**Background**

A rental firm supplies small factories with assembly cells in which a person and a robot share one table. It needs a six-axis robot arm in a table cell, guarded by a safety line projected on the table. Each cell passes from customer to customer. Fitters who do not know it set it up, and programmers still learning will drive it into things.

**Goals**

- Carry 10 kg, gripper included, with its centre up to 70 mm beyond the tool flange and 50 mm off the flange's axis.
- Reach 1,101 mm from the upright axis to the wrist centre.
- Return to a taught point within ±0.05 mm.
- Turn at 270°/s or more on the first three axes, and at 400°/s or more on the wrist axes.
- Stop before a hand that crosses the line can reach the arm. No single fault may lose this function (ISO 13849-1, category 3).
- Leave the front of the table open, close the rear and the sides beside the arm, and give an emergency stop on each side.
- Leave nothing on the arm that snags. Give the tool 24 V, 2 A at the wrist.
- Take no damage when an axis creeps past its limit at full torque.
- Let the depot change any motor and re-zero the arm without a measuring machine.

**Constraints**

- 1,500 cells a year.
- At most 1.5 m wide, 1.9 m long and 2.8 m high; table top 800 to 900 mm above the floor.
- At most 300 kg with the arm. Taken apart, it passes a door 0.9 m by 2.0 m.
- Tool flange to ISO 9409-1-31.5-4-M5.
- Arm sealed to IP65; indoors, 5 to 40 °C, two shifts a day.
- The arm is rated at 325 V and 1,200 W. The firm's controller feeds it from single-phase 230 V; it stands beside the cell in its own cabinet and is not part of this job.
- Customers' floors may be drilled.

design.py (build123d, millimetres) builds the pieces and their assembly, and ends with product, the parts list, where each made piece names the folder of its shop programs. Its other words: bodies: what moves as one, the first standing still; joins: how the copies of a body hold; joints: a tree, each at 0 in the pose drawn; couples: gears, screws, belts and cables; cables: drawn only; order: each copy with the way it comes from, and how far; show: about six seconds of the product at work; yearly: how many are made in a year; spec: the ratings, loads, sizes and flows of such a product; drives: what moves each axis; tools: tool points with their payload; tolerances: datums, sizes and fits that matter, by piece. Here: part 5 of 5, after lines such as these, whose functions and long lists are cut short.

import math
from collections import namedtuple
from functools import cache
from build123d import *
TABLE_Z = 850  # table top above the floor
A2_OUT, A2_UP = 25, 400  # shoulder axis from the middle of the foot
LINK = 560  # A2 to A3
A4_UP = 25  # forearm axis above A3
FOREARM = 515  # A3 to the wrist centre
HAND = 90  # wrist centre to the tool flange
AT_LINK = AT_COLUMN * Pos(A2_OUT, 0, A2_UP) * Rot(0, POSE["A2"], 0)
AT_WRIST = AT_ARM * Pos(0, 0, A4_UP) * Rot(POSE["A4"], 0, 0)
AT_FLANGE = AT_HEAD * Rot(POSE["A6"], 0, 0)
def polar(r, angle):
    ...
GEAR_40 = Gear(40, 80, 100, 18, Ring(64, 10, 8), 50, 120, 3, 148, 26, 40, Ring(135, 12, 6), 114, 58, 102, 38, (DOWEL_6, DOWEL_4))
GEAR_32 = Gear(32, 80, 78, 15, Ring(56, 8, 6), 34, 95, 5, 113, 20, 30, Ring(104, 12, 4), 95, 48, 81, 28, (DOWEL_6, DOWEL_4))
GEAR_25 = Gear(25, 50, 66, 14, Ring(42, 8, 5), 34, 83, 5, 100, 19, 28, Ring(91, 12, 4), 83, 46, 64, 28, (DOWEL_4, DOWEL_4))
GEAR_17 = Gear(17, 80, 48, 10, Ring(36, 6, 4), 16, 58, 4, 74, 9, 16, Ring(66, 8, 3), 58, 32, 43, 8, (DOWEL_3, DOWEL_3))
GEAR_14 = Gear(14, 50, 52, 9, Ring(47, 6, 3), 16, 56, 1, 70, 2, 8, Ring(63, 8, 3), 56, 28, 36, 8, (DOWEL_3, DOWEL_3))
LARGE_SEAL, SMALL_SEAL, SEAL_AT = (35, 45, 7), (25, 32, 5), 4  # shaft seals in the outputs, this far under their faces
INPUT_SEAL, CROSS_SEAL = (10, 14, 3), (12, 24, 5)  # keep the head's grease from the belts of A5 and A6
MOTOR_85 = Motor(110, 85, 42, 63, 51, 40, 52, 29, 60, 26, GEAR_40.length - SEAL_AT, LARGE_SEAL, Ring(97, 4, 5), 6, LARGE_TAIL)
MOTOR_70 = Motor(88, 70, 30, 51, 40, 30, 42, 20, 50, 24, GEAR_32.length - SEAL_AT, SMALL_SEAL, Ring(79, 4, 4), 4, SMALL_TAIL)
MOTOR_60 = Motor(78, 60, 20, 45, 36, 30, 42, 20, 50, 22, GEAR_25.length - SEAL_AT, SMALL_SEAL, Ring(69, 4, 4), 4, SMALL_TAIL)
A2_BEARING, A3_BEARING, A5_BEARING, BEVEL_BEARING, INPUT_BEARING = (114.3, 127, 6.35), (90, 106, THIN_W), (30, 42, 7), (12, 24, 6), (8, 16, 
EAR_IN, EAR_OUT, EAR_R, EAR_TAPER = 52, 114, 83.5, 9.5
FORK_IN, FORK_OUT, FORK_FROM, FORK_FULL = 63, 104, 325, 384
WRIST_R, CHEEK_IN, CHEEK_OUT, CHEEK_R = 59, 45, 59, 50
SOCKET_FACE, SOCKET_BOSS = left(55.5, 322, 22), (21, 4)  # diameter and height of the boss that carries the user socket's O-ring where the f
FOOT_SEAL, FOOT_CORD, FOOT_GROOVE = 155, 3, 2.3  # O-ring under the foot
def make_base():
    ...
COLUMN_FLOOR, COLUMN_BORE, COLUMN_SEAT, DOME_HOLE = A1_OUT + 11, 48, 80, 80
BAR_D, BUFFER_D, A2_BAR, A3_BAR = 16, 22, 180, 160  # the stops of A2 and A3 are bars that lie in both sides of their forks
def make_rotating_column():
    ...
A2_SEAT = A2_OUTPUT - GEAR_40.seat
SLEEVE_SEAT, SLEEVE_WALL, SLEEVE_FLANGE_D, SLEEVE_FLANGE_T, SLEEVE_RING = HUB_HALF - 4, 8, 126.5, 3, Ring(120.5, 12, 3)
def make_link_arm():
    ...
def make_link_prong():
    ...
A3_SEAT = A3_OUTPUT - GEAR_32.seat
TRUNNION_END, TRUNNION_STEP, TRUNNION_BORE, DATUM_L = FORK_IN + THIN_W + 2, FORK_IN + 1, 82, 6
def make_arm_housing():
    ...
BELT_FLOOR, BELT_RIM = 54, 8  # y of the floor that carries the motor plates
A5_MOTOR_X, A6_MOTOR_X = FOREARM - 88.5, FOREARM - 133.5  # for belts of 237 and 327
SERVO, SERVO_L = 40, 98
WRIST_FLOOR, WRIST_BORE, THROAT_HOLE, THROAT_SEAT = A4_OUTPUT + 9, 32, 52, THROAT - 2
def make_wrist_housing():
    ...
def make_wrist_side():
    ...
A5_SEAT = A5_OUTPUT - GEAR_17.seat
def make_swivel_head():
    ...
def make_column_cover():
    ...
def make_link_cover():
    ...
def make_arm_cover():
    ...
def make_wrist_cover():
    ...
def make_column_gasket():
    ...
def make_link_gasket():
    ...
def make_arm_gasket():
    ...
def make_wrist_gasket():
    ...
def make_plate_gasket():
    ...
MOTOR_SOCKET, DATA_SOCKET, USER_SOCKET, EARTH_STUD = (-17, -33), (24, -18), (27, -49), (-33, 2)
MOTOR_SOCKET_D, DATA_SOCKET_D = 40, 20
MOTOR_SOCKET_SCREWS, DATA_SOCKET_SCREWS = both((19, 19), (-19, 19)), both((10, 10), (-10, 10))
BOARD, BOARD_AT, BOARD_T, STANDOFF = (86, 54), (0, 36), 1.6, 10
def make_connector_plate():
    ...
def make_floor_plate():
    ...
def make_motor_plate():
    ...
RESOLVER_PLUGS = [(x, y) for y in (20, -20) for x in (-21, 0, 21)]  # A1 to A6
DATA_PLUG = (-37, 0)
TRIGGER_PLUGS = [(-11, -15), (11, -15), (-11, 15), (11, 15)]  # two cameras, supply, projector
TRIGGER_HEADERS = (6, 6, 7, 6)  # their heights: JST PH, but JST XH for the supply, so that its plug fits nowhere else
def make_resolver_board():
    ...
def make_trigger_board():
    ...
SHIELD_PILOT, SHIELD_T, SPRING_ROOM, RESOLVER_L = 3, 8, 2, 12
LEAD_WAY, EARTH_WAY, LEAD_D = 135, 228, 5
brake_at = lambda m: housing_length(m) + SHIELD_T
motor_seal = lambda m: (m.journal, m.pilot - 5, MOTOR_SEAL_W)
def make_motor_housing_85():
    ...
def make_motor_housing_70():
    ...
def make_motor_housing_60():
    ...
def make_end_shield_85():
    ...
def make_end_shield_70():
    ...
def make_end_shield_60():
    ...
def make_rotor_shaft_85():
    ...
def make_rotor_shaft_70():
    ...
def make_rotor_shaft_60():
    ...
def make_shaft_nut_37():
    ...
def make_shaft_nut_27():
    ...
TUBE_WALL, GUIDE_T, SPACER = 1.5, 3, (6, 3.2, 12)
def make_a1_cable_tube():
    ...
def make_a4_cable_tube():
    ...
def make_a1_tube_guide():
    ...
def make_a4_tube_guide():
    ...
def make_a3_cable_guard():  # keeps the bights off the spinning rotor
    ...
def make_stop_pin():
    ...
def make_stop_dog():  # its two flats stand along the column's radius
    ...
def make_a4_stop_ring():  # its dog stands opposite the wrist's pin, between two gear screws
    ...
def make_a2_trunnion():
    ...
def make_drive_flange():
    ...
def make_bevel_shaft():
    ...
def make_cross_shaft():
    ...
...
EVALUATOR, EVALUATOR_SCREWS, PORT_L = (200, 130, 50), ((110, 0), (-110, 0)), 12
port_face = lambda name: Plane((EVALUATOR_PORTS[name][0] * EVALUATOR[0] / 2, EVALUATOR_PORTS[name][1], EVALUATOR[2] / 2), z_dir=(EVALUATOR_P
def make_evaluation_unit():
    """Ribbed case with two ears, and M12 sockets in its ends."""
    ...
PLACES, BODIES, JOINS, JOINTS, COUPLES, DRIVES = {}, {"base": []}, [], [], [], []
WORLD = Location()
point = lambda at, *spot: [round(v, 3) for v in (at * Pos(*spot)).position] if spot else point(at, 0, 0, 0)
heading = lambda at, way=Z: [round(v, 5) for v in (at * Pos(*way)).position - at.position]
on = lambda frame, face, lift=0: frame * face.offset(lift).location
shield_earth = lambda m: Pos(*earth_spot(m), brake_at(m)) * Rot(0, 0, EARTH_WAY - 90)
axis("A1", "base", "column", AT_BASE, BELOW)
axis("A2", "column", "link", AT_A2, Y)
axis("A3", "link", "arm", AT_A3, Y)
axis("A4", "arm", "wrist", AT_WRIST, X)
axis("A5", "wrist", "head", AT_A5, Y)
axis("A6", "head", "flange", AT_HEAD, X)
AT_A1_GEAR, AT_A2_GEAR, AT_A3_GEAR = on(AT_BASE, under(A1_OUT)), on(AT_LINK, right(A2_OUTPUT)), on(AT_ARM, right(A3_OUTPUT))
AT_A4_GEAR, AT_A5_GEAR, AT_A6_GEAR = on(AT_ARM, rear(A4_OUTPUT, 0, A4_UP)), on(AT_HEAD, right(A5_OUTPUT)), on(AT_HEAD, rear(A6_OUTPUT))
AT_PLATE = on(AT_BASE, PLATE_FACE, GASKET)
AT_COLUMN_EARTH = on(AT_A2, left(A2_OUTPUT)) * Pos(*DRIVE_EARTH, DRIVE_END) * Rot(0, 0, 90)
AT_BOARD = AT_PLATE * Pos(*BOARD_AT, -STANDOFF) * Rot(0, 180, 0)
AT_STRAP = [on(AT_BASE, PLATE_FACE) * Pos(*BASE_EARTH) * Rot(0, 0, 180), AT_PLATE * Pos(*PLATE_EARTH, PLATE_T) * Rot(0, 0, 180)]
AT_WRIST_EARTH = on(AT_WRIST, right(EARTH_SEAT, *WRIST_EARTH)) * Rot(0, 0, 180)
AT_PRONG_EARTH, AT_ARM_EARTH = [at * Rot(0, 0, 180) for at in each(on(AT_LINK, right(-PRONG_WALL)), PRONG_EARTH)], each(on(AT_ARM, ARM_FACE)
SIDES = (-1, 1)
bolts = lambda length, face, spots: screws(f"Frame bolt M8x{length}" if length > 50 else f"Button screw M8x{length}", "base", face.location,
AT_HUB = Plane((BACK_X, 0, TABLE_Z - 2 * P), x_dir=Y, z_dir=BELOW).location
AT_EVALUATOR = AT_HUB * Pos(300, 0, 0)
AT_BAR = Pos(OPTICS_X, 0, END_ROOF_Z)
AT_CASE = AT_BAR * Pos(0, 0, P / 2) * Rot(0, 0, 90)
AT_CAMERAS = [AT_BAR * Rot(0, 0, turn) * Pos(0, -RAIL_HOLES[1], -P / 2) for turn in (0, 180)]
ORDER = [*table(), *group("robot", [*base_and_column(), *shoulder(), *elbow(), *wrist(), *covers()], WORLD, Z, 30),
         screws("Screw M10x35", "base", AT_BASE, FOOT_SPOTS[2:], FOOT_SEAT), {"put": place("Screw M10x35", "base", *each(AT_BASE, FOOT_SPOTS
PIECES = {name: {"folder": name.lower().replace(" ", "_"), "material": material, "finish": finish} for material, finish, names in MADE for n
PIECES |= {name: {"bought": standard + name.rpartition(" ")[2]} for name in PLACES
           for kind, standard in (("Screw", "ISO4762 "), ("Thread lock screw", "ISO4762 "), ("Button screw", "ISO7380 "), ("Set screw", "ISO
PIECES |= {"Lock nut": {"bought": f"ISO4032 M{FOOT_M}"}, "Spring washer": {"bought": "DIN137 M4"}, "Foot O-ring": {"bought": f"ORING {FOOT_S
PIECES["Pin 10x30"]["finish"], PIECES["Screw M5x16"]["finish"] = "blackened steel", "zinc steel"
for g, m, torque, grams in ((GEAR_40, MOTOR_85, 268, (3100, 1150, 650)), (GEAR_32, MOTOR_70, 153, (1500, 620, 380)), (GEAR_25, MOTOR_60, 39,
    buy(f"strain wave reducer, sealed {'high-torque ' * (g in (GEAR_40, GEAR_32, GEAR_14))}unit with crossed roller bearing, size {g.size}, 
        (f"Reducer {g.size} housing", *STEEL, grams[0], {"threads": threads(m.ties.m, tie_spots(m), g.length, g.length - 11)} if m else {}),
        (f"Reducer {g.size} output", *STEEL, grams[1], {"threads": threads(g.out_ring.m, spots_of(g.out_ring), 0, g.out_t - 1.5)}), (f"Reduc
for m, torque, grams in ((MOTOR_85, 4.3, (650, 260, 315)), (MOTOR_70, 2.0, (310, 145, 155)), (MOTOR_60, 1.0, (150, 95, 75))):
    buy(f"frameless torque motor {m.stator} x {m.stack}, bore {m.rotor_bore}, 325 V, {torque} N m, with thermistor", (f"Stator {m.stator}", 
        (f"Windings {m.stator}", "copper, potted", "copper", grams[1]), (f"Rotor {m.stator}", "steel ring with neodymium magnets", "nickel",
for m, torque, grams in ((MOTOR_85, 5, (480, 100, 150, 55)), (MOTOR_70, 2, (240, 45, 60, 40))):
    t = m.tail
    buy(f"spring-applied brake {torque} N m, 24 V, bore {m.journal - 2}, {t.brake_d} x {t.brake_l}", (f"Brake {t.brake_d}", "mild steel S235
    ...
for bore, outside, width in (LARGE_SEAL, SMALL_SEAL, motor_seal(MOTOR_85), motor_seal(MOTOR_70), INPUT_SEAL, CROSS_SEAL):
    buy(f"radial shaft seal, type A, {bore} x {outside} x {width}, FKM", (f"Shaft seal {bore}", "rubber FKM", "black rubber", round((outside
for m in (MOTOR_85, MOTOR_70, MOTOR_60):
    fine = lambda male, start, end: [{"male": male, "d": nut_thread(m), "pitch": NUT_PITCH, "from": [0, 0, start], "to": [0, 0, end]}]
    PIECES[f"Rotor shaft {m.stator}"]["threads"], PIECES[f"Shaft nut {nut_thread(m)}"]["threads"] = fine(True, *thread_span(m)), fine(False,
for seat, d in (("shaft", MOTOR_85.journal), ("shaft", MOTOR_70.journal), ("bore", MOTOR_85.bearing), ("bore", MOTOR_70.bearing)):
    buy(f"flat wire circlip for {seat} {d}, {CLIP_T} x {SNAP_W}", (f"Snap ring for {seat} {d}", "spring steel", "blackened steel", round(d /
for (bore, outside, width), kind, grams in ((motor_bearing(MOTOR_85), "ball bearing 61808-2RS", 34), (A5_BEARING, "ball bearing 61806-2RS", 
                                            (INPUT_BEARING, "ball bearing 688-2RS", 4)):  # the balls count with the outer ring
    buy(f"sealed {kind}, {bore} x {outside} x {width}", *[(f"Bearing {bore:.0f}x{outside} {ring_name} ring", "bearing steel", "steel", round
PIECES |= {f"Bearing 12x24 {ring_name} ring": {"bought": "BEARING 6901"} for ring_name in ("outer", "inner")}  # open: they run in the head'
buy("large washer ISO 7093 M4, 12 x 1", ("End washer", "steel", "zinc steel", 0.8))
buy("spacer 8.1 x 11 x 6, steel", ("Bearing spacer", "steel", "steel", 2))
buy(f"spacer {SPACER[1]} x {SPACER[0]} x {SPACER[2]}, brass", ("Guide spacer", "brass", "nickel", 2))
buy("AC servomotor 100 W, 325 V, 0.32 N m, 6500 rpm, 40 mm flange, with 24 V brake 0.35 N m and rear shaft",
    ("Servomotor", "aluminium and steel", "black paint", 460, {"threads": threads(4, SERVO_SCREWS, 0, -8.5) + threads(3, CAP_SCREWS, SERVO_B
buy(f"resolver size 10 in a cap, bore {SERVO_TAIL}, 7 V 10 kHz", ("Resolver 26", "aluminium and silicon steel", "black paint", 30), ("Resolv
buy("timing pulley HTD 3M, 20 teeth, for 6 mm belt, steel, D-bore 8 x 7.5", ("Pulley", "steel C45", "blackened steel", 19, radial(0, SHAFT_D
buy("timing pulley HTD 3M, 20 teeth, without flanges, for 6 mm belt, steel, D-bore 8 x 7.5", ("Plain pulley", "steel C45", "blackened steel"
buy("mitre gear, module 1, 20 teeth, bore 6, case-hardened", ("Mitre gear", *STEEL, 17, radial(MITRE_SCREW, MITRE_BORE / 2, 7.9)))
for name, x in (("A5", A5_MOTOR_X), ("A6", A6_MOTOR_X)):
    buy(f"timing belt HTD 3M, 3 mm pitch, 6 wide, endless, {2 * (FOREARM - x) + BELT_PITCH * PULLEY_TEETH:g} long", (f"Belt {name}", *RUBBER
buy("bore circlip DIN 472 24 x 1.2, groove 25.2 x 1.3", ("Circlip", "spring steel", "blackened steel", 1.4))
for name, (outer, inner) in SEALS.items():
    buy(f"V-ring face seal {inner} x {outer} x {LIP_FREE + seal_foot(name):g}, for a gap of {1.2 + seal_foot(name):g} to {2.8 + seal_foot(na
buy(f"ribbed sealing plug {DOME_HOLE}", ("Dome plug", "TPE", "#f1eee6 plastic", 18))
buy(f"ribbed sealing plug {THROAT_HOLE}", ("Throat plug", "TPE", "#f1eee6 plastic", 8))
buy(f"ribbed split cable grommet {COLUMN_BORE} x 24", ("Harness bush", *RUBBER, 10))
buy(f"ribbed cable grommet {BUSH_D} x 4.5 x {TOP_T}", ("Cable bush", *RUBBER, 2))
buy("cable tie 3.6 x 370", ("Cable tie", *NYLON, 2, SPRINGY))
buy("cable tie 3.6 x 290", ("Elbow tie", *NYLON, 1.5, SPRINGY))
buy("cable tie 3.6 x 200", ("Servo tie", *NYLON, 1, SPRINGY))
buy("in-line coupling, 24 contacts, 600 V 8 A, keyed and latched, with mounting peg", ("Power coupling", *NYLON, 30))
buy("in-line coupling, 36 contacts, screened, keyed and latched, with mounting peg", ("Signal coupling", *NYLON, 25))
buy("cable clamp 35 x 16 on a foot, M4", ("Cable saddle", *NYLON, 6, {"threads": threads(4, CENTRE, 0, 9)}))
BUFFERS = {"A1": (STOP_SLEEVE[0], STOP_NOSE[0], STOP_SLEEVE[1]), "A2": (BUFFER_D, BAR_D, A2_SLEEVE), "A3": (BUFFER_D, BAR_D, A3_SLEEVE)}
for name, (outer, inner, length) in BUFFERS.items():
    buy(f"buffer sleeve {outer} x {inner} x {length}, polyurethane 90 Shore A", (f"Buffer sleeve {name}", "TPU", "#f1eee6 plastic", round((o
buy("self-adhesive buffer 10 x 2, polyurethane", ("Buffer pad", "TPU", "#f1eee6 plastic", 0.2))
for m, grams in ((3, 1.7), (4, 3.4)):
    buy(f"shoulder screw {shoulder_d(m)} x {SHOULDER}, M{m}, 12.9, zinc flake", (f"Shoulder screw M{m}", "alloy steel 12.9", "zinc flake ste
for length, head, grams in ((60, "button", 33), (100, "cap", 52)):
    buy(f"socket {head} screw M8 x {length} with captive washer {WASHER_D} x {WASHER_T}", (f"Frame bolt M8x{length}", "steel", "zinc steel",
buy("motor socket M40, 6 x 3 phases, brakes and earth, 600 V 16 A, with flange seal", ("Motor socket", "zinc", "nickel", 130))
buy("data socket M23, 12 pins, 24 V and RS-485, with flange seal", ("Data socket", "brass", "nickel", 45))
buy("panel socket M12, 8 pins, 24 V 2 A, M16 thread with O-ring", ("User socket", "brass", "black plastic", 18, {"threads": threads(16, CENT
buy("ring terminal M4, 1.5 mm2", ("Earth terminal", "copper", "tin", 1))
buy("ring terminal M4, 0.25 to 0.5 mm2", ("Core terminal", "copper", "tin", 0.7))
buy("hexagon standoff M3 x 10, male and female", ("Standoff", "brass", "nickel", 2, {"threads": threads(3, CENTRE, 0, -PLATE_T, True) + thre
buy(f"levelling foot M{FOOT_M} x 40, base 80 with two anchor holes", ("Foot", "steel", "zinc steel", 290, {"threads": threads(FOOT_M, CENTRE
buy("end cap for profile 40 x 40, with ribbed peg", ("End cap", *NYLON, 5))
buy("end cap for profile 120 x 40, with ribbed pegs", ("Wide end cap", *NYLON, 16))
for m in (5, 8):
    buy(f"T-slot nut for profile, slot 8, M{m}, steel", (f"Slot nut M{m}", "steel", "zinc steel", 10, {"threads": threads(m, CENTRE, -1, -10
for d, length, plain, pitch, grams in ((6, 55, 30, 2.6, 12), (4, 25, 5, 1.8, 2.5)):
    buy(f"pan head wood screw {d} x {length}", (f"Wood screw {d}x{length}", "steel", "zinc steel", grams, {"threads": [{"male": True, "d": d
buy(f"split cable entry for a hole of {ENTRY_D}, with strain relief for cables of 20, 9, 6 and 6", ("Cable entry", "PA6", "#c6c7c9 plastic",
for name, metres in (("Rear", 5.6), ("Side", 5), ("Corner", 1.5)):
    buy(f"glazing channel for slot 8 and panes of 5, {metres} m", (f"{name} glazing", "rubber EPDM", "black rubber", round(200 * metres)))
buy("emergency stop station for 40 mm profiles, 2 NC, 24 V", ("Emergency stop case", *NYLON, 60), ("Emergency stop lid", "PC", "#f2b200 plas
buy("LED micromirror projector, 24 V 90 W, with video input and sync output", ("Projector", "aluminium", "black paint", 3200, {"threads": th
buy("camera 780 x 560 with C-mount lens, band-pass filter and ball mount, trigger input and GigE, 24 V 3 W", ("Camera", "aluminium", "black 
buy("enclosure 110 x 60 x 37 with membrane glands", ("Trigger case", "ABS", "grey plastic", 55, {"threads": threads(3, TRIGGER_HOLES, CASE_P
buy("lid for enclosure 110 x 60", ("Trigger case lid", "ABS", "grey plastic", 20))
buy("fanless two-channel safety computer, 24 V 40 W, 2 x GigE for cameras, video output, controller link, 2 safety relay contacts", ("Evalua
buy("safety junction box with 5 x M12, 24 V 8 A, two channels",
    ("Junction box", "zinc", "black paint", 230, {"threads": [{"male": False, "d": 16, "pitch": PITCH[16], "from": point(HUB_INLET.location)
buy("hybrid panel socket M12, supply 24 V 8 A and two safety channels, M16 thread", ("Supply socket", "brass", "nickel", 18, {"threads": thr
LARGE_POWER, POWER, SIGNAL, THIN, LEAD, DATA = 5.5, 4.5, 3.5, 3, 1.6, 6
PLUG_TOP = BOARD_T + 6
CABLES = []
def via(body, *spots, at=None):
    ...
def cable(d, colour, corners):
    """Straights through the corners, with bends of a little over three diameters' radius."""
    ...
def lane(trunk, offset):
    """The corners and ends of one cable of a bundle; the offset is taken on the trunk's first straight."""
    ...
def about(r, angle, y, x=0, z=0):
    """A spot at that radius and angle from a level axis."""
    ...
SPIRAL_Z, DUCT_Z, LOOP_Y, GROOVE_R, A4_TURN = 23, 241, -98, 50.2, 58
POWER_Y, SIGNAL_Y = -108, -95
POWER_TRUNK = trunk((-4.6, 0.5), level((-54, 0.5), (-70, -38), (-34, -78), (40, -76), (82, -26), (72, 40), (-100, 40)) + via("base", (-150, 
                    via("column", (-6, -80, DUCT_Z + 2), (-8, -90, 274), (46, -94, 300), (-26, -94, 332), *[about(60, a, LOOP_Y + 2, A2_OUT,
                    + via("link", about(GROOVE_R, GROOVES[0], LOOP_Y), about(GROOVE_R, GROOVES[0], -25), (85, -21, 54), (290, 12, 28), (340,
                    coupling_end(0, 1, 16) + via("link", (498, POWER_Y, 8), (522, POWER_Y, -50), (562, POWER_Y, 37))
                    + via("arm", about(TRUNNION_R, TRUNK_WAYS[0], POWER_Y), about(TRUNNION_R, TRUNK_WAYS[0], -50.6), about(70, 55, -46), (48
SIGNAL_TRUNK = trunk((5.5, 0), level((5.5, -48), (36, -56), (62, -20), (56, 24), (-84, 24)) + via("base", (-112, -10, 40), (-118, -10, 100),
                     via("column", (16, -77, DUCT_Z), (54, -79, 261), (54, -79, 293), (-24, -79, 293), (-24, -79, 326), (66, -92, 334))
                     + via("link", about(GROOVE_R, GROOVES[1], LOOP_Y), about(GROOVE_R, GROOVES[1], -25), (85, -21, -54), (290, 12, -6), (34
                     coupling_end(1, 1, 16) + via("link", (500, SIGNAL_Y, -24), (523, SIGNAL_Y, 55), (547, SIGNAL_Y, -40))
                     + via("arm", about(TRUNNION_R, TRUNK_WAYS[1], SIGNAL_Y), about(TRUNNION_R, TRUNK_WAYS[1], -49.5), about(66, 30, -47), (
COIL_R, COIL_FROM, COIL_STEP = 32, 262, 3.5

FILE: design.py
COIL = [(WRIST_FLOOR + 2, 0, 0), (247, 11, -130), (259, 28, -62), *[(COIL_FROM + COIL_STEP * k, COIL_R, 60 * k) for k in range(8)], (292, 25, 480), (304, 11, 540), (322, 0, 0), (340, 0, 0)]  # x, radius, angle
COIL = via("arm", (A4_TURN, 0, A4_UP)) + via("wrist", *[(x, *polar(r, angle)) for x, r, angle in COIL])
MOTORS = {"A1": ("base", AT_A1_GEAR, GEAR_40, MOTOR_85), "A2": ("link", AT_A2_GEAR, GEAR_40, MOTOR_85), "A3": ("arm", AT_A3_GEAR, GEAR_32, MOTOR_70), "A4": ("arm", AT_A4_GEAR, GEAR_25, MOTOR_60)}


def on_motor(name, *spots):
    """Spots (radius, angle, height over the end shield) behind a motor."""
    body, at, g, m = MOTORS[name]
    return via(body, *[(*polar(r, angle), g.length + brake_at(m) + z) for r, angle, z in spots], at=at)


def to_windings(name, lead):
    r = MOTORS[name][3].ties.pcd / 2 - 1.2 * (name == "A3")
    return on_motor(name, (r, LEAD_WAY, 8 + lead), (r, LEAD_WAY, 8))


def to_resolver(name, lead):
    t = MOTORS[name][3].tail
    return on_motor(name, *[((t.resolver_d + t.brake_d) / 4 + 0.5, RESOLVER_TAB, t.brake_l + RESOLVER_L - 2 + z) for z in (lead, 0)])


def through_a4(y, z):
    return lane(COIL, Vector(heading(AT_WRIST, (0, y, z))))[:-1]


def to_servo(x, side, d):
    """Along the case and under its tie, to the motor's plug above or the resolver's below; A5's cables pass over A6's motor."""
    up, plug_y = (1, SERVO_CAP / 2) if d == POWER else (-1, 2.5)
    z, lift = up * (SERVO + d) / 2, up * 8 * (side > 0)
    return via("wrist", (350, 14 * side, z + lift), *[(x - 22, 14 * side, z + lift)] * (side > 0), (x, 14 * side, z), (x, side * (BELT_FLOOR + plug_y - SERVO_L), z))


def from_box(t, u, v):
    """One cable of a trunk, from the connector box to its coupling."""
    offset = Vector(u * t.pitch, v * t.pitch).rotate(Axis.Z, t.roll)
    return lane(t.down, offset)[:0:-1] + lane(t.up, offset)[1:]


def onward(t, u, v):
    return lane(t.on, Vector(heading(AT_LINK, Vector(0, u * t.pitch, v * t.pitch).rotate(Axis.X, t.on_roll))))


from_plug = lambda spot, lead=16: via("base", (*spot, PLUG_TOP), (*spot, PLUG_TOP + lead), at=AT_BOARD)
on_plate = lambda spot, *depths: via("base", *[(*spot, -depth) for depth in depths], at=AT_PLATE)
terminal = lambda body, at, lead: via(body, (14 + lead, 0, 2), (14, 0, 2), at=at)
cable(LARGE_POWER, "orange", via("base", (-190, 28, 74), (-140, 28, 74), (-90, -14, 50)) + to_windings("A1", 28))
cable(LARGE_POWER, "orange", from_box(POWER_TRUNK, -1.6, 0)[:15] + via("column", about(58, 222, LOOP_Y, A2_OUT, A2_UP), about(52, 190, LOOP_Y - 15, A2_OUT, A2_UP)) + to_windings("A2", 24))
for (u, v), beyond, corners, tail in (  # from the coupling on, the three that enter the arm housing lie side by side
        ((-0.5, -0.5), (0, 1), 4, via("link", (556, POWER_Y - 2, 50)) + to_windings("A3", 52)), ((0.5, -0.5), (-1, 0), -1, via("arm", (44, -8, 60)) + to_windings("A4", 48)),
        ((-0.5, 0.5), (0, 0), -1, through_a4(-1.4, -4.2) + to_servo(A5_MOTOR_X, 1, POWER)), ((0.5, 0.5), (1, 0), -1, through_a4(3.3, -3) + to_servo(A6_MOTOR_X, -1, POWER))):
    cable(POWER, "orange", from_box(POWER_TRUNK, u, v))
    cable(POWER, "orange", onward(POWER_TRUNK, *beyond)[:corners] + tail)
cable(SIGNAL, "violet", from_plug(RESOLVER_PLUGS[0]) + via("base", (-120, 34, 120), (-90, 8, 36)) + to_resolver("A1", 14))
cable(SIGNAL, "violet", from_plug(RESOLVER_PLUGS[1]) + from_box(SIGNAL_TRUNK, 1, 0.5)[1:14] + on_motor("A2", (68, RESOLVER_TAB + 30, 10), (57, RESOLVER_TAB + 2, 28), (42, RESOLVER_TAB, 28)))
for (u, v), beyond, head, corners, tail, colour in (
        ((-1, -0.5), (-1, 0.5), from_plug(RESOLVER_PLUGS[2]), 4, via("link", (551, SIGNAL_Y, -26), (580, SIGNAL_Y, 0)) + to_resolver("A3", 16), "violet"),
        ((-1, 0.5), (-1, -0.5), from_plug(RESOLVER_PLUGS[3]), -1, via("arm", (62, -8, 12)) + to_resolver("A4", 16), "violet"),
        ((0, -0.5), (0, -0.5), from_plug(RESOLVER_PLUGS[4]), -1, through_a4(0.9, 3.7) + to_servo(A5_MOTOR_X, 1, SIGNAL), "violet"),
        ((0, 0.5), (0, 0.5), from_plug(RESOLVER_PLUGS[5]), -1, through_a4(-4.7, -1.3) + to_servo(A6_MOTOR_X, -1, SIGNAL), "violet"),
        ((1, -0.5), (1, -0.5), on_plate(USER_SOCKET, 6, 24) + via("base", (-160, -20, 100)), -1, through_a4(4.7, 1.3)[:-1] + via("wrist", (0, 0, -48), (0, 0, -10), at=on(AT_WRIST, SOCKET_FACE)), "black")):
    cable(SIGNAL, colour, head + from_box(SIGNAL_TRUNK, u, v)[1:])
    cable(SIGNAL, colour, onward(SIGNAL_TRUNK, *beyond)[:corners] + tail)
cable(SIGNAL, "black", on_plate(DATA_SOCKET, 16, 36) + from_plug(DATA_PLUG, 17)[::-1])
cable(THIN, "green-yellow", on_plate((EARTH_STUD[0] + 14, EARTH_STUD[1]), 2) + on_plate((EARTH_STUD[0] + 26, EARTH_STUD[1]), 2, 32) + on_plate((MOTOR_SOCKET[0], MOTOR_SOCKET[1] + 10), 32, 16))
cable(THIN, "green-yellow", via("base", (14, 0, 2), (26, 0, 7), at=AT_STRAP[0]) + terminal("base", AT_STRAP[1], 12))
cable(THIN, "green-yellow", from_box(POWER_TRUNK, 1.4, 0.4)[:11] + via("column", (8, 80, DUCT_Z), (A2_OUT + 10, 80, 270), (A2_OUT + 6, 77, 305)) + terminal("column", AT_COLUMN_EARTH, 12))
cable(THIN, "green-yellow", from_box(POWER_TRUNK, 1.4, -0.4)[:-2] + via("link", (396, -68, 20), (420, -89, 4), (458, -89, -8)) + terminal("link", AT_PRONG_EARTH[1], 10))
from_arm_screw = lambda k: terminal("arm", AT_ARM_EARTH[k], 10)[::-1] + via("arm", (14 + 24, 0, -13), at=AT_ARM_EARTH[k])
cable(THIN, "green-yellow", terminal("link", AT_PRONG_EARTH[0], 11)[::-1] + via("link", (474, POWER_Y, 8)) + onward(POWER_TRUNK, 1.9, 0)[3:5]
      + via("arm", about(TRUNNION_R, TRUNK_WAYS[2], POWER_Y), about(TRUNNION_R, TRUNK_WAYS[2], -51), about(58, 85, -48), (-26, -22, 56)) + from_arm_screw(0)[::-1])
cable(THIN, "green-yellow", from_arm_screw(1) + via("arm", (-26, -6, 50), (24, 8, 54)) + through_a4(-2.6, 2.7) + terminal("wrist", AT_WRIST_EARTH, 11))
for name, (body, at, g, m) in MOTORS.items():  # from the motor's plug: to the brake's coil, the earth screw, and from the thermistor to the resolver's plug
    r, rim, tail = m.ties.pcd / 2, m.tail.brake_d / 2 + 4, m.tail.brake_l
    cable(LEAD, "red", on_motor(name, (r, LEAD_WAY + 3, 7), (rim, BRAKE_TAB - 3, 7)))
    cable(LEAD, "green-yellow", on_motor(name, (r, LEAD_WAY + 3, 7.5), (r - 1, BRAKE_TAB - 8, 13), (r - 1, 180, 12)) + terminal(body, at * Pos(0, 0, g.length) * shield_earth(m), 5))
    cable(LEAD, "white", on_motor(name, (r - 2, LEAD_WAY + 3, 8), (rim, LEAD_WAY + 14, 18), (rim, 178, tail + 4), (rim - 5, RESOLVER_TAB - 7, tail + 4)))

UNDER_BEARERS, BELOW_RAILS, BEHIND, OVER_ROOF, ABREAST = BEARER_Z - 1.5 * P - 3, TABLE_Z - 2 * P - 60, TABLE_BACK - 8, ROOF - P / 2, 7
PORT_Z = TABLE_Z - 2 * P - EVALUATOR[2] / 2
to_hub = lambda k: via("base", *[(HUB_PORTS[k], 0, HUB_BOX[2] + z) for z in (40 + ABREAST * (2 - abs(k - 2)), PORT_L)], at=AT_HUB)
to_port = lambda name, lead: via("base", (0, 0, PORT_L + lead), (0, 0, PORT_L), at=on(AT_EVALUATOR, port_face(name)))
from_case = lambda k: via("base", (*TRIGGER_PLUGS[k], CASE_POSTS + BOARD_T + TRIGGER_HEADERS[k] - 0.3), (*TRIGGER_PLUGS[k], CASE[2] - 7), (TRIGGER_PLUGS[k][0], 3 * TRIGGER_PLUGS[k][1], CASE[2] - 7), at=AT_CASE)
from_projector = lambda y: via("base", (-60, y, -80), (-90, y, -80), at=AT_BAR)


def down_the_back(side, k, low, inward=0):
    """The k-th cable along a boom and down a rear post; from there it may run inward."""
    x, y, z, post = BEHIND - ABREAST * k, side * (BOOM_Y - P / 2 - DATA / 2), OVER_ROOF + ABREAST * (k - 1), side * (EDGE_Y - 12)
    spots = [(OPTICS_X - 120, y, z - P / 2), (OPTICS_X - 200, y, z), (x, y, z), (x, y, END_ROOF_Z - 8), (x, post, END_ROOF_Z - 8), (x, post, low)]
    return via("base", *spots, *[(x, post - side * inward, low)] * bool(inward), at=WORLD)


for s, k in zip(SIDES, (0, 4)):
    x, y, low = STOP_CABLE[0], s * STOP_CABLE[1], STOP_Z - STOP_BOX[0] / 2 - 2
    cable(POWER, "black", via("base", (x + 10, y, low), (x + 10, y, low - 10), (x, y, low - 30), (x, y, UNDER_BEARERS), (BACK_X + 2 * P, y, UNDER_BEARERS), (BACK_X, y - 2 * P * s, BELOW_RAILS), at=WORLD) + to_hub(k))
cable(THIN, "black", from_case(2) + down_the_back(-1, 0, BELOW_RAILS - 12) + to_hub(1))
cable(POWER, "black", from_projector(60) + down_the_back(1, 0, BELOW_RAILS - 12) + to_hub(3))
cable(DATA, "yellow", to_port("supply", 50)[::-1] + via("base", (BACK_X + P, 60, BELOW_RAILS - 18), at=WORLD) + to_hub(2))
cable(DATA, "black", from_projector(30) + down_the_back(1, 1, PORT_Z, 70) + to_port("video", 60))
cable(THIN, "black", from_case(3) + via("base", (-85, 11, P / 2), (-85, 11, -80), (-60, 11, -80), at=AT_BAR))
for k, at in enumerate(AT_CAMERAS):
    aim = at * Pos(0, 0, -34) * Rot(CAMERA_AIM, 0, 0)
    side = 1 - 2 * k
    cable(THIN, "black", from_case(k) + via("base", (45, -side * 150, 0), (35, -side * (RAIL_HOLES[1] - 40), 0), at=AT_BAR) + via("base", (side * 35, 0, -10), (side * 15, 0, -10), at=aim))
    cable(DATA, "green", via("base", (-side * 15, 0, -10), (-side * 45, 0, -10), at=aim) + via("base", (-30, -side * (RAIL_HOLES[1] - 70), 0), (-30, -side * (BOOM_Y - P / 2 - DATA / 2), 0), at=AT_BAR)
          + down_the_back(-side, k + 1, PORT_Z + 11 * k, 50) + to_port(f"camera {k + 1}", (660, 90)[k]))


def copies(name, piece):
    return [at * piece for at in PLACES[name]]


if __name__ == "__main__":
    assembly = Compound(children=[
        *copies("Base", make_base()),  # Base
        *copies("Rotating column", make_rotating_column()),  # Rotating column
        *copies("Link arm", make_link_arm()),  # Link arm
        *copies("Link prong", make_link_prong()),  # Link prong
        *copies("Arm housing", make_arm_housing()),  # Arm housing
        *copies("Wrist housing", make_wrist_housing()),  # Wrist housing
        *copies("Wrist side", make_wrist_side()),  # Wrist side
        *copies("Swivel head", make_swivel_head()),  # Swivel head
        *copies("Column cover", make_column_cover()),  # Column cover
        *copies("Link cover", make_link_cover()),  # Link cover
        *copies("Arm cover", make_arm_cover()),  # Arm cover
        *copies("Wrist cover", make_wrist_cover()),  # Wrist cover
        *copies("Column gasket", make_column_gasket()),  # Column gasket
        *copies("Link gasket", make_link_gasket()),  # Link gasket
        *copies("Arm gasket", make_arm_gasket()),  # Arm gasket
        *copies("Wrist gasket", make_wrist_gasket()),  # Wrist gasket
        *copies("Plate gasket", make_plate_gasket()),  # Plate gasket
        *copies("Connector plate", make_connector_plate()),  # Connector plate
        *copies("Floor plate", make_floor_plate()),  # Floor plate
        *copies("A1 tube guide", make_a1_tube_guide()),  # A1 tube guide
        *copies("A4 tube guide", make_a4_tube_guide()),  # A4 tube guide
        *copies("A3 cable guard", make_a3_cable_guard()),  # A3 cable guard
        *copies("Motor plate", make_motor_plate()),  # Motor plate
        *copies("Motor housing 85", make_motor_housing_85()),  # Motor housing 85
        *copies("Motor housing 70", make_motor_housing_70()),  # Motor housing 70
        *copies("Motor housing 60", make_motor_housing_60()),  # Motor housing 60
        *copies("End shield 85", make_end_shield_85()),  # End shield 85
        *copies("End shield 70", make_end_shield_70()),  # End shield 70
        *copies("End shield 60", make_end_shield_60()),  # End shield 60
        *copies("Mounting plate", make_mounting_plate()),  # Mounting plate
        *copies("Rotor shaft 85", make_rotor_shaft_85()),  # Rotor shaft 85
        *copies("Rotor shaft 70", make_rotor_shaft_70()),  # Rotor shaft 70
        *copies("Rotor shaft 60", make_rotor_shaft_60()),  # Rotor shaft 60
        *copies("Shaft nut 37", make_shaft_nut_37()),  # Shaft nut 37
        *copies("Shaft nut 27", make_shaft_nut_27()),  # Shaft nut 27
        *copies("Bevel shaft", make_bevel_shaft()),  # Bevel shaft
        *copies("Cross shaft", make_cross_shaft()),  # Cross shaft
        *copies("Drive flange", make_drive_flange()),  # Drive flange
        *copies("A2 trunnion", make_a2_trunnion()),  # A2 trunnion
        *copies("Tool flange", make_tool_flange()),  # Tool flange
        *copies("Stop pin", make_stop_pin()),  # Stop pin
        *copies("Stop dog", make_stop_dog()),  # Stop dog
        *copies("A4 stop ring", make_a4_stop_ring()),  # A4 stop ring
        *copies("A1 cable tube", make_a1_cable_tube()),  # A1 cable tube
        *copies("A4 cable tube", make_a4_cable_tube()),  # A4 cable tube
        *copies("Resolver board", make_resolver_board()),  # Resolver board
        *copies("Trigger board", make_trigger_board()),  # Trigger board
        *copies("Front leg", make_front_leg()),  # Front leg
        *copies("Centre leg", make_centre_leg()),  # Centre leg
        *copies("Rear post", make_rear_post()),  # Rear post
        *copies("Outer post", make_outer_post()),  # Outer post
        *copies("Inner post", make_inner_post()),  # Inner post
        *copies("Side rail", make_side_rail()),  # Side rail
        *copies("End rail", make_end_rail()),  # End rail
        *copies("Rear rail", make_rear_rail()),  # Rear rail
        *copies("Cross rail", make_cross_rail()),  # Cross rail
        *copies("Bearer", make_bearer()),  # Bearer
        *copies("Arm bearer", make_arm_bearer()),  # Arm bearer
        *copies("Stretcher", make_stretcher()),  # Stretcher
        *copies("Roof rail", make_roof_rail()),  # Roof rail
        *copies("Portal beam", make_portal_beam()),  # Portal beam
        *copies("Boom", make_boom()),  # Boom
        *copies("Brace", make_brace()),  # Brace
        *copies("Side diagonal", make_side_diagonal()),  # Side diagonal
        *copies("End diagonal", make_end_diagonal()),  # End diagonal
        *copies("Table top", make_table_top()),  # Table top
        *copies("Rear pane", make_rear_pane()),  # Rear pane
        *copies("Side pane", make_side_pane()),  # Side pane
        *copies("Corner pane", make_corner_pane()),  # Corner pane
        *copies("Reducer 40 housing", make_gear_housing(GEAR_40, MOTOR_85)),  # Reducer 40 housing
        *copies("Reducer 40 output", make_gear_output(GEAR_40, MOTOR_85)),  # Reducer 40 output
        *copies("Reducer 40 wave generator", make_wave_generator(GEAR_40, MOTOR_85)),  # Reducer 40 wave generator
        *copies("Reducer 32 housing", make_gear_housing(GEAR_32, MOTOR_70)),  # Reducer 32 housing
        *copies("Reducer 32 output", make_gear_output(GEAR_32, MOTOR_70)),  # Reducer 32 output
        *copies("Reducer 32 wave generator", make_wave_generator(GEAR_32, MOTOR_70)),  # Reducer 32 wave generator
        *copies("Reducer 25 housing", make_gear_housing(GEAR_25, MOTOR_60)),  # Reducer 25 housing
        *copies("Reducer 25 output", make_gear_output(GEAR_25, MOTOR_60)),  # Reducer 25 output
        *copies("Reducer 25 wave generator", make_wave_generator(GEAR_25, MOTOR_60)),  # Reducer 25 wave generator
        *copies("Reducer 17 housing", make_gear_housing(GEAR_17)),  # Reducer 17 housing
        *copies("Reducer 17 output", make_gear_output(GEAR_17)),  # Reducer 17 output
        *copies("Reducer 17 wave generator", make_wave_generator(GEAR_17)),  # Reducer 17 wave generator
        *copies("Reducer 14 housing", make_gear_housing(GEAR_14)),  # Reducer 14 housing
        *copies("Reducer 14 output", make_gear_output(GEAR_14)),  # Reducer 14 output
        *copies("Reducer 14 wave generator", make_wave_generator(GEAR_14)),  # Reducer 14 wave generator
        *copies("Stator 85", make_stator(MOTOR_85)),  # Stator 85
        *copies("Windings 85", make_windings(MOTOR_85)),  # Windings 85

        *copies("Rotor 85", make_rotor(MOTOR_85)),  # Rotor 85
        *copies("Stator 70", make_stator(MOTOR_70)),  # Stator 70
        *copies("Windings 70", make_windings(MOTOR_70)),  # Windings 70
        *copies("Rotor 70", make_rotor(MOTOR_70)),  # Rotor 70
        *copies("Stator 60", make_stator(MOTOR_60)),  # Stator 60
        *copies("Windings 60", make_windings(MOTOR_60)),  # Windings 60
        *copies("Rotor 60", make_rotor(MOTOR_60)),  # Rotor 60
        *copies("Brake 84", make_brake(MOTOR_85)),  # Brake 84
        *copies("Brake disc 84", make_brake_disc(MOTOR_85)),  # Brake disc 84
        *copies("Resolver 66", make_resolver(MOTOR_85)),  # Resolver 66
        *copies("Resolver rotor 66", make_resolver_rotor(MOTOR_85)),  # Resolver rotor 66
        *copies("Key 6", make_key(MOTOR_85)),  # Key 6
        *copies("Wave washer 52", make_wave_washer(MOTOR_85.bearing)),  # Wave washer 52
        *copies("O-ring 60", make_o_ring(MOTOR_85.pilot)),  # O-ring 60
        *copies("Shaft seal 35", make_shaft_seal(*LARGE_SEAL)),  # Shaft seal 35
        *copies("Shaft seal 40", make_shaft_seal(*motor_seal(MOTOR_85))),  # Shaft seal 40
        *copies("Snap ring for shaft 40", make_snap_ring(MOTOR_85.journal, -1)),  # Snap ring for shaft 40
        *copies("Snap ring for bore 52", make_snap_ring(MOTOR_85.bearing, 1)),  # Snap ring for bore 52
        *copies("Brake 60", make_brake(MOTOR_70)),  # Brake 60
        *copies("Brake disc 60", make_brake_disc(MOTOR_70)),  # Brake disc 60
        *copies("Resolver 46", make_resolver(MOTOR_70)),  # Resolver 46
        *copies("Resolver rotor 46", make_resolver_rotor(MOTOR_70)),  # Resolver rotor 46
        *copies("Key 4", make_key(MOTOR_70)),  # Key 4
        *copies("Wave washer 42", make_wave_washer(MOTOR_70.bearing)),  # Wave washer 42
        *copies("O-ring 50", make_o_ring(MOTOR_70.pilot)),  # O-ring 50
        *copies("Shaft seal 25", make_shaft_seal(*SMALL_SEAL)),  # Shaft seal 25
        *copies("Shaft seal 30", make_shaft_seal(*motor_seal(MOTOR_70))),  # Shaft seal 30
        *copies("Snap ring for shaft 30", make_snap_ring(MOTOR_70.journal, -1)),  # Snap ring for shaft 30
        *copies("Snap ring for bore 42", make_snap_ring(MOTOR_70.bearing, 1)),  # Snap ring for bore 42
        *copies("Guide spacer", make_spacer(*SPACER)),  # Guide spacer
        *copies("Bearing 40x52 outer ring", make_outer_ring(*motor_bearing(MOTOR_85))),  # Bearing 40x52 outer ring
        *copies("Bearing 40x52 inner ring", make_inner_ring(*motor_bearing(MOTOR_85))),  # Bearing 40x52 inner ring
        *copies("Bearing 30x42 outer ring", make_outer_ring(*A5_BEARING)),  # Bearing 30x42 outer ring
        *copies("Bearing 30x42 inner ring", make_inner_ring(*A5_BEARING)),  # Bearing 30x42 inner ring
        *copies("Bearing 114x127 outer ring", make_outer_ring(*A2_BEARING)),  # Bearing 114x127 outer ring
        *copies("Bearing 114x127 inner ring", make_inner_ring(*A2_BEARING)),  # Bearing 114x127 inner ring
        *copies("Bearing 90x106 outer ring", make_outer_ring(*A3_BEARING)),  # Bearing 90x106 outer ring
        *copies("Bearing 90x106 inner ring", make_inner_ring(*A3_BEARING)),  # Bearing 90x106 inner ring
        *copies("Bearing 12x24 outer ring", make_outer_ring(*BEVEL_BEARING)),  # Bearing 12x24 outer ring
        *copies("Bearing 12x24 inner ring", make_inner_ring(*BEVEL_BEARING)),  # Bearing 12x24 inner ring
        *copies("Bearing 8x16 outer ring", make_outer_ring(*INPUT_BEARING)),  # Bearing 8x16 outer ring
        *copies("Bearing 8x16 inner ring", make_inner_ring(*INPUT_BEARING)),  # Bearing 8x16 inner ring
        *copies("Bearing spacer", make_spacer(11, INPUT_BEARING[0] + 0.1, INPUT_DEEP - INPUT_BEARING[2])),  # Bearing spacer
        *copies("Servomotor", make_servo()),  # Servomotor
        *copies("Servomotor shaft", make_servo_shaft()),  # Servomotor shaft
        *copies("Resolver 26", make_servo_resolver()),  # Resolver 26
        *copies("Resolver rotor 26", make_servo_resolver_rotor()),  # Resolver rotor 26
        *copies("Pulley", make_pulley(True)),  # Pulley
        *copies("Plain pulley", make_pulley(False)),  # Plain pulley
        *copies("Mitre gear", make_mitre_gear()),  # Mitre gear
        *copies("Belt A5", make_belt(FOREARM - A5_MOTOR_X)),  # Belt A5
        *copies("Belt A6", make_belt(FOREARM - A6_MOTOR_X)),  # Belt A6
        *copies("Circlip", make_circlip()),  # Circlip
        *copies("Shaft seal 10", make_shaft_seal(*INPUT_SEAL)),  # Shaft seal 10
        *copies("Shaft seal 12", make_shaft_seal(*CROSS_SEAL)),  # Shaft seal 12
        *copies("End washer", make_washer(*END_WASHER)),  # End washer
        *copies("Face seal A1", make_face_seal("A1")),  # Face seal A1
        *copies("Face seal A2", make_face_seal("A2")),  # Face seal A2
        *copies("Face seal A3", make_face_seal("A3")),  # Face seal A3
        *copies("Face seal A4", make_face_seal("A4")),  # Face seal A4
        *copies("Face seal A5", make_face_seal("A5")),  # Face seal A5
        *copies("Dome plug", make_hole_plug(DOME_HOLE, DOME_HOLE + 6, 2, 1)),  # Dome plug
        *copies("Throat plug", make_hole_plug(THROAT_HOLE, THROAT_HOLE + 5, 1.5, 0.6)),  # Throat plug
        *copies("Harness bush", make_bush(COLUMN_BORE, 24, 6)),  # Harness bush
        *copies("Cable tie", make_cable_tie()),  # Cable tie
        *copies("Elbow tie", make_elbow_tie()),  # Elbow tie
        *copies("Servo tie", make_servo_tie()),  # Servo tie
        *copies("Power coupling", make_coupling()),  # Power coupling
        *copies("Signal coupling", make_coupling()),  # Signal coupling
        *copies("Cable saddle", make_cable_saddle()),  # Cable saddle
        *copies("Cable bush", make_bush(BUSH_D, POWER, TOP_T)),  # Cable bush
        *copies("Cable entry", make_cable_entry()),  # Cable entry
        *copies("Buffer sleeve A1", make_buffer_sleeve(*BUFFERS["A1"])),  # Buffer sleeve A1
        *copies("Buffer sleeve A2", make_buffer_sleeve(*BUFFERS["A2"])),  # Buffer sleeve A2
        *copies("Buffer sleeve A3", make_buffer_sleeve(*BUFFERS["A3"])),  # Buffer sleeve A3
        *copies("Buffer pad", make_buffer_pad()),  # Buffer pad
        *copies("Foot O-ring", make_o_ring(FOOT_SEAL, FOOT_CORD)),  # Foot O-ring
        *copies("Spring washer", make_spring_washer()),  # Spring washer
        *copies("Motor socket", make_panel_socket(MOTOR_SOCKET_D, MOTOR_SOCKET_SCREWS)),  # Motor socket
        *copies("Data socket", make_panel_socket(DATA_SOCKET_D, DATA_SOCKET_SCREWS)),  # Data socket
        *copies("User socket", make_user_socket()),  # User socket
        *copies("Supply socket", make_user_socket()),  # Supply socket
        *copies("Earth terminal", make_ring_terminal(4)),  # Earth terminal
        *copies("Core terminal", make_ring_terminal(3)),  # Core terminal
        *copies("Standoff", make_standoff()),  # Standoff
        *copies("Foot", make_foot()),  # Foot
        *copies("Lock nut", make_lock_nut()),  # Lock nut
        *copies("End cap", make_end_cap()),  # End cap
        *copies("Wide end cap", make_end_cap(INNER_POST.cells)),  # Wide end cap
        *copies("Rear glazing", make_glazing(REAR_OPENING)),  # Rear glazing
        *copies("Side glazing", make_glazing(SIDE_OPENING)),  # Side glazing
        *copies("Corner glazing", make_glazing(CORNER_OPENING)),  # Corner glazing
        *copies("Emergency stop case", make_stop_case()),  # Emergency stop case
        *copies("Emergency stop lid", make_stop_lid()),  # Emergency stop lid
        *copies("Emergency stop button", make_stop_button()),  # Emergency stop button
        *copies("Projector", make_projector()),  # Projector
        *copies("Camera", make_camera()),  # Camera
        *copies("Trigger case", make_case()),  # Trigger case
        *copies("Trigger case lid", make_case_lid()),  # Trigger case lid
        *copies("Junction box", make_junction_box()),  # Junction box
        *copies("Evaluation unit", make_evaluation_unit()),  # Evaluation unit
        *copies("Button screw M4x10", make_button_screw(4, 10)),  # Button screw M4x10
        *copies("Button screw M8x50", make_button_screw(8, 50)),  # Button screw M8x50
        *copies("Frame bolt M8x60", make_frame_bolt(60)),  # Frame bolt M8x60
        *copies("Frame bolt M8x100", make_frame_bolt(100)),  # Frame bolt M8x100
        *copies("Shoulder screw M3", make_shoulder_screw(3)),  # Shoulder screw M3
        *copies("Shoulder screw M4", make_shoulder_screw(4)),  # Shoulder screw M4
        *copies("Pin 3x8", make_pin(3, 8)),  # Pin 3x8
        *copies("Pin 4x10", make_pin(4, 10)),  # Pin 4x10
        *copies("Pin 6x16", make_pin(6, 16)),  # Pin 6x16
        *copies("Pin 8x20", make_pin(8, 20)),  # Pin 8x20
        *copies("Pin 10x30", make_pin(10, 30)),  # Pin 10x30
        *copies("Pin 16x160", make_pin(BAR_D, A3_BAR)),  # Pin 16x160
        *copies("Pin 16x180", make_pin(BAR_D, A2_BAR)),  # Pin 16x180
        *copies("Screw M3x8", make_cap_screw(3, 8)),  # Screw M3x8
        *copies("Screw M3x10", make_cap_screw(3, 10)),  # Screw M3x10
        *copies("Screw M3x12", make_cap_screw(3, 12)),  # Screw M3x12
        *copies("Screw M3x30", make_cap_screw(3, 30)),  # Screw M3x30
        *copies("Screw M3x45", make_cap_screw(3, 45)),  # Screw M3x45
        *copies("Screw M4x6", make_cap_screw(4, 6)),  # Screw M4x6
        *copies("Screw M4x10", make_cap_screw(4, 10)),  # Screw M4x10
        *copies("Screw M4x14", make_cap_screw(4, 14)),  # Screw M4x14
        *copies("Screw M4x20", make_cap_screw(4, 20)),  # Screw M4x20
        *copies("Screw M4x25", make_cap_screw(4, 25)),  # Screw M4x25
        *copies("Screw M4x65", make_cap_screw(4, 65)),  # Screw M4x65
        *copies("Screw M4x75", make_cap_screw(4, 75)),  # Screw M4x75
        *copies("Screw M5x12", make_cap_screw(5, 12)),  # Screw M5x12
        *copies("Screw M5x16", make_cap_screw(5, 16)),  # Screw M5x16
        *copies("Screw M5x25", make_cap_screw(5, 25)),  # Screw M5x25
        *copies("Screw M5x85", make_cap_screw(5, 85)),  # Screw M5x85
        *copies("Screw M6x20", make_cap_screw(6, 20)),  # Screw M6x20
        *copies("Screw M6x25", make_cap_screw(6, 25)),  # Screw M6x25
        *copies("Screw M8x12", make_cap_screw(8, 12)),  # Screw M8x12
        *copies("Screw M8x25", make_cap_screw(8, 25)),  # Screw M8x25
        *copies("Screw M10x35", make_cap_screw(10, 35)),  # Screw M10x35
        *copies("Set screw M3x4", make_set_screw(4)),  # Set screw M3x4
        *copies("Set screw M3x5", make_set_screw(5)),  # Set screw M3x5
        *copies("Slot nut M5", make_slot_nut(5)),  # Slot nut M5
        *copies("Slot nut M8", make_slot_nut(8)),  # Slot nut M8
        *copies("Thread lock screw M3x8", make_cap_screw(3, 8)),  # Thread lock screw M3x8
        *copies("Wood screw 4x25", make_wood_screw(4, 25)),  # Wood screw 4x25
        *copies("Wood screw 6x55", make_wood_screw(6, 55)),  # Wood screw 6x55
    ])


def in_line(bores, zone=0.05):
    """Bores of one axis are held to their places; the long link needs a wider zone."""
    return {"general": "ISO 2768-mK", "features": [{"at": list(spot), "position": zone} for spot in bores]}


product = {
    "name": "Six-axis industrial robot arm in a table cell with a projected safety line",
    "yearly": 1500,
    "pieces": PIECES,
    "bodies": BODIES,
    "joins": JOINS,
    "joints": JOINTS,  # the arm's own ranges; in this cell the controller also keeps it off the table, the portal and the panes
    "couples": COUPLES,
    "drives": DRIVES,
    "tools": [{"on": "Tool flange-1", "at": point(AT_FLANGE, HAND, 0, 0), "payload_kg": 10}],
    "cables": CABLES,
    "order": ORDER,
    # both bores of A2 are finished in one set-up, in the column and in the link; the trunnions of A3 and A5 are cut with the bores from which their gear bores are set out
    "tolerances": {"Rotating column": in_line([(A2_OUT, s * (EAR_IN + 7), A2_UP) for s in SIDES]),
                   "Link arm": in_line([(0, A2_SEAT - 7, 0), (0, -SLEEVE_SEAT - 2, 0), (LINK, FORK_IN + 1, 0)], 0.1), "Link prong": in_line([(LINK, -FORK_IN - 4, 0)]),
                   "Arm housing": in_line([(0, A3_SEAT - 7, 0), (0, -TRUNNION_STEP - 4, 0)]), "Swivel head": in_line([(0, A5_SEAT - 7, 0), (0, -CHEEK_IN - 1, 0)]),
                   "Wrist housing": in_line([(FOREARM, CHEEK_IN + 1, 0)]), "Wrist side": in_line([(FOREARM, -CHEEK_IN - 4, 0)]),
                   "together": [["Link arm", "Link prong"], ["Wrist housing", "Wrist side"]]},
    "show": [
        {"move": {"A1": -22, "A2": -14, "A3": 22, "A5": 8}, "seconds": 1},
        {"move": {"A2": -4, "A3": 4, "A5": 16, "A6": 180}, "seconds": 0.8},
        {"move": {"A1": -5, "A2": -34, "A3": 10, "A4": 90, "A5": 50}, "seconds": 1.2},
        {"move": {"A1": 20, "A2": -16, "A3": -10, "A4": -100, "A5": -75, "A6": -180}, "seconds": 1.4},
        {"move": {"A2": -4, "A3": 4, "A4": 0, "A5": 16}, "seconds": 0.8},
        {"move": {"A1": 0, "A2": 0, "A3": 0, "A5": 0, "A6": 0}, "seconds": 1}],
    "spec": {"grams": 55000 + 170000, "volts": 325, "watts": 1200, "ip": 65},
}
